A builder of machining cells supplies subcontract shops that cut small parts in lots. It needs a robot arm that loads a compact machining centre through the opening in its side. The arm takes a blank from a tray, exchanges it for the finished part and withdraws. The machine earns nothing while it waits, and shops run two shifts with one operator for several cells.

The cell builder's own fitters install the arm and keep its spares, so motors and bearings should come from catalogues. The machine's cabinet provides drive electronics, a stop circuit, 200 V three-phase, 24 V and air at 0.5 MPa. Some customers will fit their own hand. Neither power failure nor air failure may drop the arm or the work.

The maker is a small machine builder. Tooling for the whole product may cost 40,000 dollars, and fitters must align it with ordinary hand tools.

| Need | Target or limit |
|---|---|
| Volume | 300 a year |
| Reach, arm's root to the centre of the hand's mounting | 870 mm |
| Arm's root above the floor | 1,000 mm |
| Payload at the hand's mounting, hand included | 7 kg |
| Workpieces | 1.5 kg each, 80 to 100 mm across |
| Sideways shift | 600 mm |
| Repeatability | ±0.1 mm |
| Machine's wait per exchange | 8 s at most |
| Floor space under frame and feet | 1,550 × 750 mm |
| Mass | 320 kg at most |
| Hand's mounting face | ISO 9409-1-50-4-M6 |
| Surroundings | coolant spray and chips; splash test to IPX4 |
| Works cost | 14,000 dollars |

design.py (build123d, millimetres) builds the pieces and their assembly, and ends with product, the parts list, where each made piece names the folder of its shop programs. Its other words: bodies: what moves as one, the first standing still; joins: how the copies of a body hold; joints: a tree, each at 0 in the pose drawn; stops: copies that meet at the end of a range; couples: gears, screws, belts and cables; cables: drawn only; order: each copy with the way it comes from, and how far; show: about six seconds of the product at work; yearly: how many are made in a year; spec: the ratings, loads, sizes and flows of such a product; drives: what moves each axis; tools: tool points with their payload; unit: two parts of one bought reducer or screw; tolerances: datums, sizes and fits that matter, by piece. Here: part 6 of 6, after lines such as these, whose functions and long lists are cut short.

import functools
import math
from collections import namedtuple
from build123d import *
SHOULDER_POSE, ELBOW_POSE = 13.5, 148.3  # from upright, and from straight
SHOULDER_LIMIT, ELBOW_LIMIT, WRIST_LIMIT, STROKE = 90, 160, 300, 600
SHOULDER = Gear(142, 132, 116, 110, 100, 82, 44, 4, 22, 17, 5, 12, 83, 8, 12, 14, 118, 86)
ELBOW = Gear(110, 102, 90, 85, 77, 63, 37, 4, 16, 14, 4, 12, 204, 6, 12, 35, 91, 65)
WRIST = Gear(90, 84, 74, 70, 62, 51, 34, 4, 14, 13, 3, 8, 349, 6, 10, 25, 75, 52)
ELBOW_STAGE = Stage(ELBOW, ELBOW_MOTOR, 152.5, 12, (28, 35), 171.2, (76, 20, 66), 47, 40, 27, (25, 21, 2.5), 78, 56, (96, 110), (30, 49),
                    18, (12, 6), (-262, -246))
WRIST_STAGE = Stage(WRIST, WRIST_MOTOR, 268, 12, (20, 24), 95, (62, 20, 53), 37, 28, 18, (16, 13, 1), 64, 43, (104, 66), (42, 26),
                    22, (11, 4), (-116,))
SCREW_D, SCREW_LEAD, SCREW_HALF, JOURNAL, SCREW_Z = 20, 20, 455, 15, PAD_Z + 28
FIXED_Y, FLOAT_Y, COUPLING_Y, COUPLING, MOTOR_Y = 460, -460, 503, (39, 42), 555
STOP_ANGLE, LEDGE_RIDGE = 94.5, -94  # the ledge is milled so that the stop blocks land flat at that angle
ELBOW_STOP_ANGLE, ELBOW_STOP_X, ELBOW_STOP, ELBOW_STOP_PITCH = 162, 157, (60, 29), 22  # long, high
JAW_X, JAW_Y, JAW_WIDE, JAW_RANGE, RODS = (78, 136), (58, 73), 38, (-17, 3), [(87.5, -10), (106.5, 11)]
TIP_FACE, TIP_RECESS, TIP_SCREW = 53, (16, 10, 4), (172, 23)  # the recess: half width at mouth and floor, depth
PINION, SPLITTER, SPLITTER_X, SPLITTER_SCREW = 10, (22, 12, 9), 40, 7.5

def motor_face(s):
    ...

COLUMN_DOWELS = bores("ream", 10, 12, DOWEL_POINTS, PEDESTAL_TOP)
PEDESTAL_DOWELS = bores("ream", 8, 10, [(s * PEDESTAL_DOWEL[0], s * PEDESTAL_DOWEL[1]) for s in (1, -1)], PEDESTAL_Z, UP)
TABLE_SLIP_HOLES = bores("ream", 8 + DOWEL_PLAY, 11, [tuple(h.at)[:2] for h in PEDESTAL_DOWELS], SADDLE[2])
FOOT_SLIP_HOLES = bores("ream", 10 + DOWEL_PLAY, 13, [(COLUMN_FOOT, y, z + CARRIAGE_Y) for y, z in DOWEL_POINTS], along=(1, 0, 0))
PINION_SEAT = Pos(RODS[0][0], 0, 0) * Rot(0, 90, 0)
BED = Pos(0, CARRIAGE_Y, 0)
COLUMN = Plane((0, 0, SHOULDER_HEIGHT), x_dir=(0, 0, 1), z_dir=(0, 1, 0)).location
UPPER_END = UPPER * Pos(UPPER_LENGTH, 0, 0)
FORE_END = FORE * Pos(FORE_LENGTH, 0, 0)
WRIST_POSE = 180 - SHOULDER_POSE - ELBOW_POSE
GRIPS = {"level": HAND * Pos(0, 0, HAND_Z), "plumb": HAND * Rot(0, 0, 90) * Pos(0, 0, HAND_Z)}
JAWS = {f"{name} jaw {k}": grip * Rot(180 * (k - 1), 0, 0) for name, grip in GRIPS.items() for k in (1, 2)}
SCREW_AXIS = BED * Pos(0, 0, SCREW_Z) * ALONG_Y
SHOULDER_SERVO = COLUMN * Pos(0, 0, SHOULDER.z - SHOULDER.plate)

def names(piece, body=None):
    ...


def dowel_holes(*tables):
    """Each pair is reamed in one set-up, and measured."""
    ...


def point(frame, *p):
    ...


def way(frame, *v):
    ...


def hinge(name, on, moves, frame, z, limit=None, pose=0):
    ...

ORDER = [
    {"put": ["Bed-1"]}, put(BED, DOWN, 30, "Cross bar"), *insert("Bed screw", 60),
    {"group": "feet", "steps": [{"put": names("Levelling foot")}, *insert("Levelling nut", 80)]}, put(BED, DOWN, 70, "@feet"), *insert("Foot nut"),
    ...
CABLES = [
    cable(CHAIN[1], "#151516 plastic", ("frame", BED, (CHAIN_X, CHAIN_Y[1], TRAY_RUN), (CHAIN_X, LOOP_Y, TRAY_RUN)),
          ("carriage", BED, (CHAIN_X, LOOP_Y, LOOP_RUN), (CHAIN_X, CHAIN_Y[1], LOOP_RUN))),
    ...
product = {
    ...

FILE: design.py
    "joints": [
        {"name": "travel", "type": "slide", "on": "frame", "moves": "carriage", "at": point(BED, 0, 0, SCREW_Z), "axis": (0, 1, 0),
         "range": [-STROKE / 2, STROKE / 2]},
        hinge("travel screw", "frame", "travel screw", SCREW_AXIS, FIXED_Y),
        hinge("shoulder", "carriage", "upper arm", COLUMN, SHOULDER.z + 15, SHOULDER_LIMIT, SHOULDER_POSE),
        hinge("shoulder rotor", "carriage", "shoulder rotor", SHOULDER_SERVO, -20),
        hinge("elbow", "upper arm", "forearm", UPPER_END, ELBOW.z + 12, ELBOW_LIMIT, ELBOW_POSE),
        hinge("elbow input", "upper arm", "elbow input", UPPER_END, ELBOW.z),
        hinge("elbow rotor", "upper arm", "elbow rotor", UPPER_END * Pos(-ELBOW_STAGE.centres, 0, 0), motor_face(ELBOW_STAGE) + 20),
        hinge("wrist", "forearm", "hand", FORE_END, WRIST.z + 10, WRIST_LIMIT, WRIST_POSE),
        hinge("wrist input", "forearm", "wrist input", FORE_END, WRIST.z - 20),
        hinge("wrist rotor", "forearm", "wrist rotor", FORE_END * Pos(-WRIST_STAGE.centres, 0, 0), motor_face(WRIST_STAGE) + 15),
        *[{"name": jaw, "type": "slide", "on": "hand", "moves": jaw, "at": point(at, RODS[1][0], 0, RODS[1][1]), "axis": way(at, 0, 1, 0), "range": JAW_RANGE}
          for jaw, at in JAWS.items()],
        *[{"name": f"{g} pinion", "type": "hinge", "on": "hand", "moves": f"{g} pinion", "at": point(grip * PINION_SEAT), "axis": way(grip, 1, 0, 0)}
          for g, grip in GRIPS.items()],
    ],
    # The hard stops lie a little beyond the controller's limits.
    "stops": [*[{"joint": "shoulder", "at": s * STOP_ANGLE - SHOULDER_POSE, "between": [block, "Column-1"]} for s, block in zip((1, -1), names("Stop block"))],
              *[{"joint": "elbow", "at": s * ELBOW_STOP_ANGLE - ELBOW_POSE, "between": ["Forearm-1", "Elbow stop block-1"]} for s in (1, -1)]],
    "couples": [
        {"follows": "travel screw", "drive": "travel", "ratio": -360 / SCREW_LEAD, "between": ["Ball screw-1", "Ball nut-1"], "unit": True},
        # With the flexspline held and the circular spline as output, a gear turns one more than its number.
        {"follows": "shoulder rotor", "drive": "shoulder", "ratio": 161, "between": ["Shoulder wave generator-1", "Shoulder circular spline-1"], "unit": True},
        {"follows": "elbow input", "drive": "elbow", "ratio": 81, "between": ["Elbow wave generator-1", "Elbow circular spline-1"], "unit": True},
        {"follows": "wrist input", "drive": "wrist", "ratio": 51, "between": ["Wrist wave generator-1", "Wrist circular spline-1"], "unit": True},
        *[{"follows": f"{j.lower()} rotor", "drive": f"{j.lower()} input", "between": [f"{j} motor pulley-1", f"{j} pulley-1"], "belt": f"{j} belt-1"}
          for j in ("Elbow", "Wrist")],
        *[{"follows": f"{g} pinion", "drive": f"{g} jaw 1", "ratio": math.degrees(2 / PINION),
           "between": [f"Gripper pinion-{k}", *names("Gripper jaw", f"{g} jaw 1")], "unit": True} for k, g in enumerate(GRIPS, 1)],
        *[{"follows": f"{g} jaw 2", "drive": f"{g} pinion", "ratio": math.radians(PINION / 2),
           "between": [*names("Gripper jaw", f"{g} jaw 2"), f"Gripper pinion-{k}"], "unit": True} for k, g in enumerate(GRIPS, 1)],
    ],
    # Rated: the motor's torque through the gearing at 70% (the screw at 90%), rounded down. Peak: the gear's limit; at the screw, the motor's.
    "drives": [
        {"joint": "travel", "by": ["Travel motor-1", "Travel rotor-1"], "rated": 540, "peak": 1600, "speed": 730, "brake": True},
        {"joint": "shoulder", "by": ["Shoulder motor-1", "Shoulder rotor-1"], "rated": 215, "peak": 484, "speed": 100, "brake": True},
        {"joint": "elbow", "by": ["Elbow motor-1", "Elbow rotor-1"], "rated": 88, "peak": 178, "speed": 170, "brake": True},
        {"joint": "wrist", "by": ["Wrist motor-1", "Wrist rotor-1"], "rated": 26, "peak": 73, "speed": 300, "brake": True},
        *[{"joint": f"{g} jaw 1", "by": [f"Gripper-{k}", *names("Gripper jaw", f"{g} jaw 1")], "rated": 110, "peak": 132, "speed": 100}
          for k, g in enumerate(GRIPS, 1)],
    ],
    # The 7 kg are rated at the wrist and include the 4 kg hand; here they hang at the fingertips besides it
    "tools": [{"on": "Gripper-2", "at": point(GRIPS["plumb"], TIP_SCREW[0], 0, 0), "payload_kg": 7}],
    "tolerances": {"Table": dowel_holes(TABLE_SLIP_HOLES), "Pedestal": dowel_holes(PEDESTAL_DOWELS, COLUMN_DOWELS), "Column": dowel_holes(FOOT_SLIP_HOLES)},
    "cables": CABLES,
    "order": ORDER,
    "show": [
        {"move": {"plumb jaw 1": -15, "level jaw 1": 3}, "seconds": 0.4},
        {"move": {"travel": 280, "shoulder": -20, "elbow": -15, "wrist": 35}, "seconds": 1},
        {"move": {"shoulder": 45, "elbow": -95, "wrist": 140}, "seconds": 1.2},
        {"move": {"level jaw 1": -15}, "seconds": 0.4},
        {"move": {"wrist": 50}, "seconds": 0.6},
        {"move": {"plumb jaw 1": 3}, "seconds": 0.4},
        {"move": {"shoulder": 0, "elbow": 0, "wrist": 90}, "seconds": 1.2},
        {"move": {"travel": -280}, "seconds": 1},
        {"move": {"level jaw 1": 0, "plumb jaw 1": 0, "travel": 0, "wrist": 0}, "seconds": 0.8},
    ],
    "spec": {"grams": 280000},
}
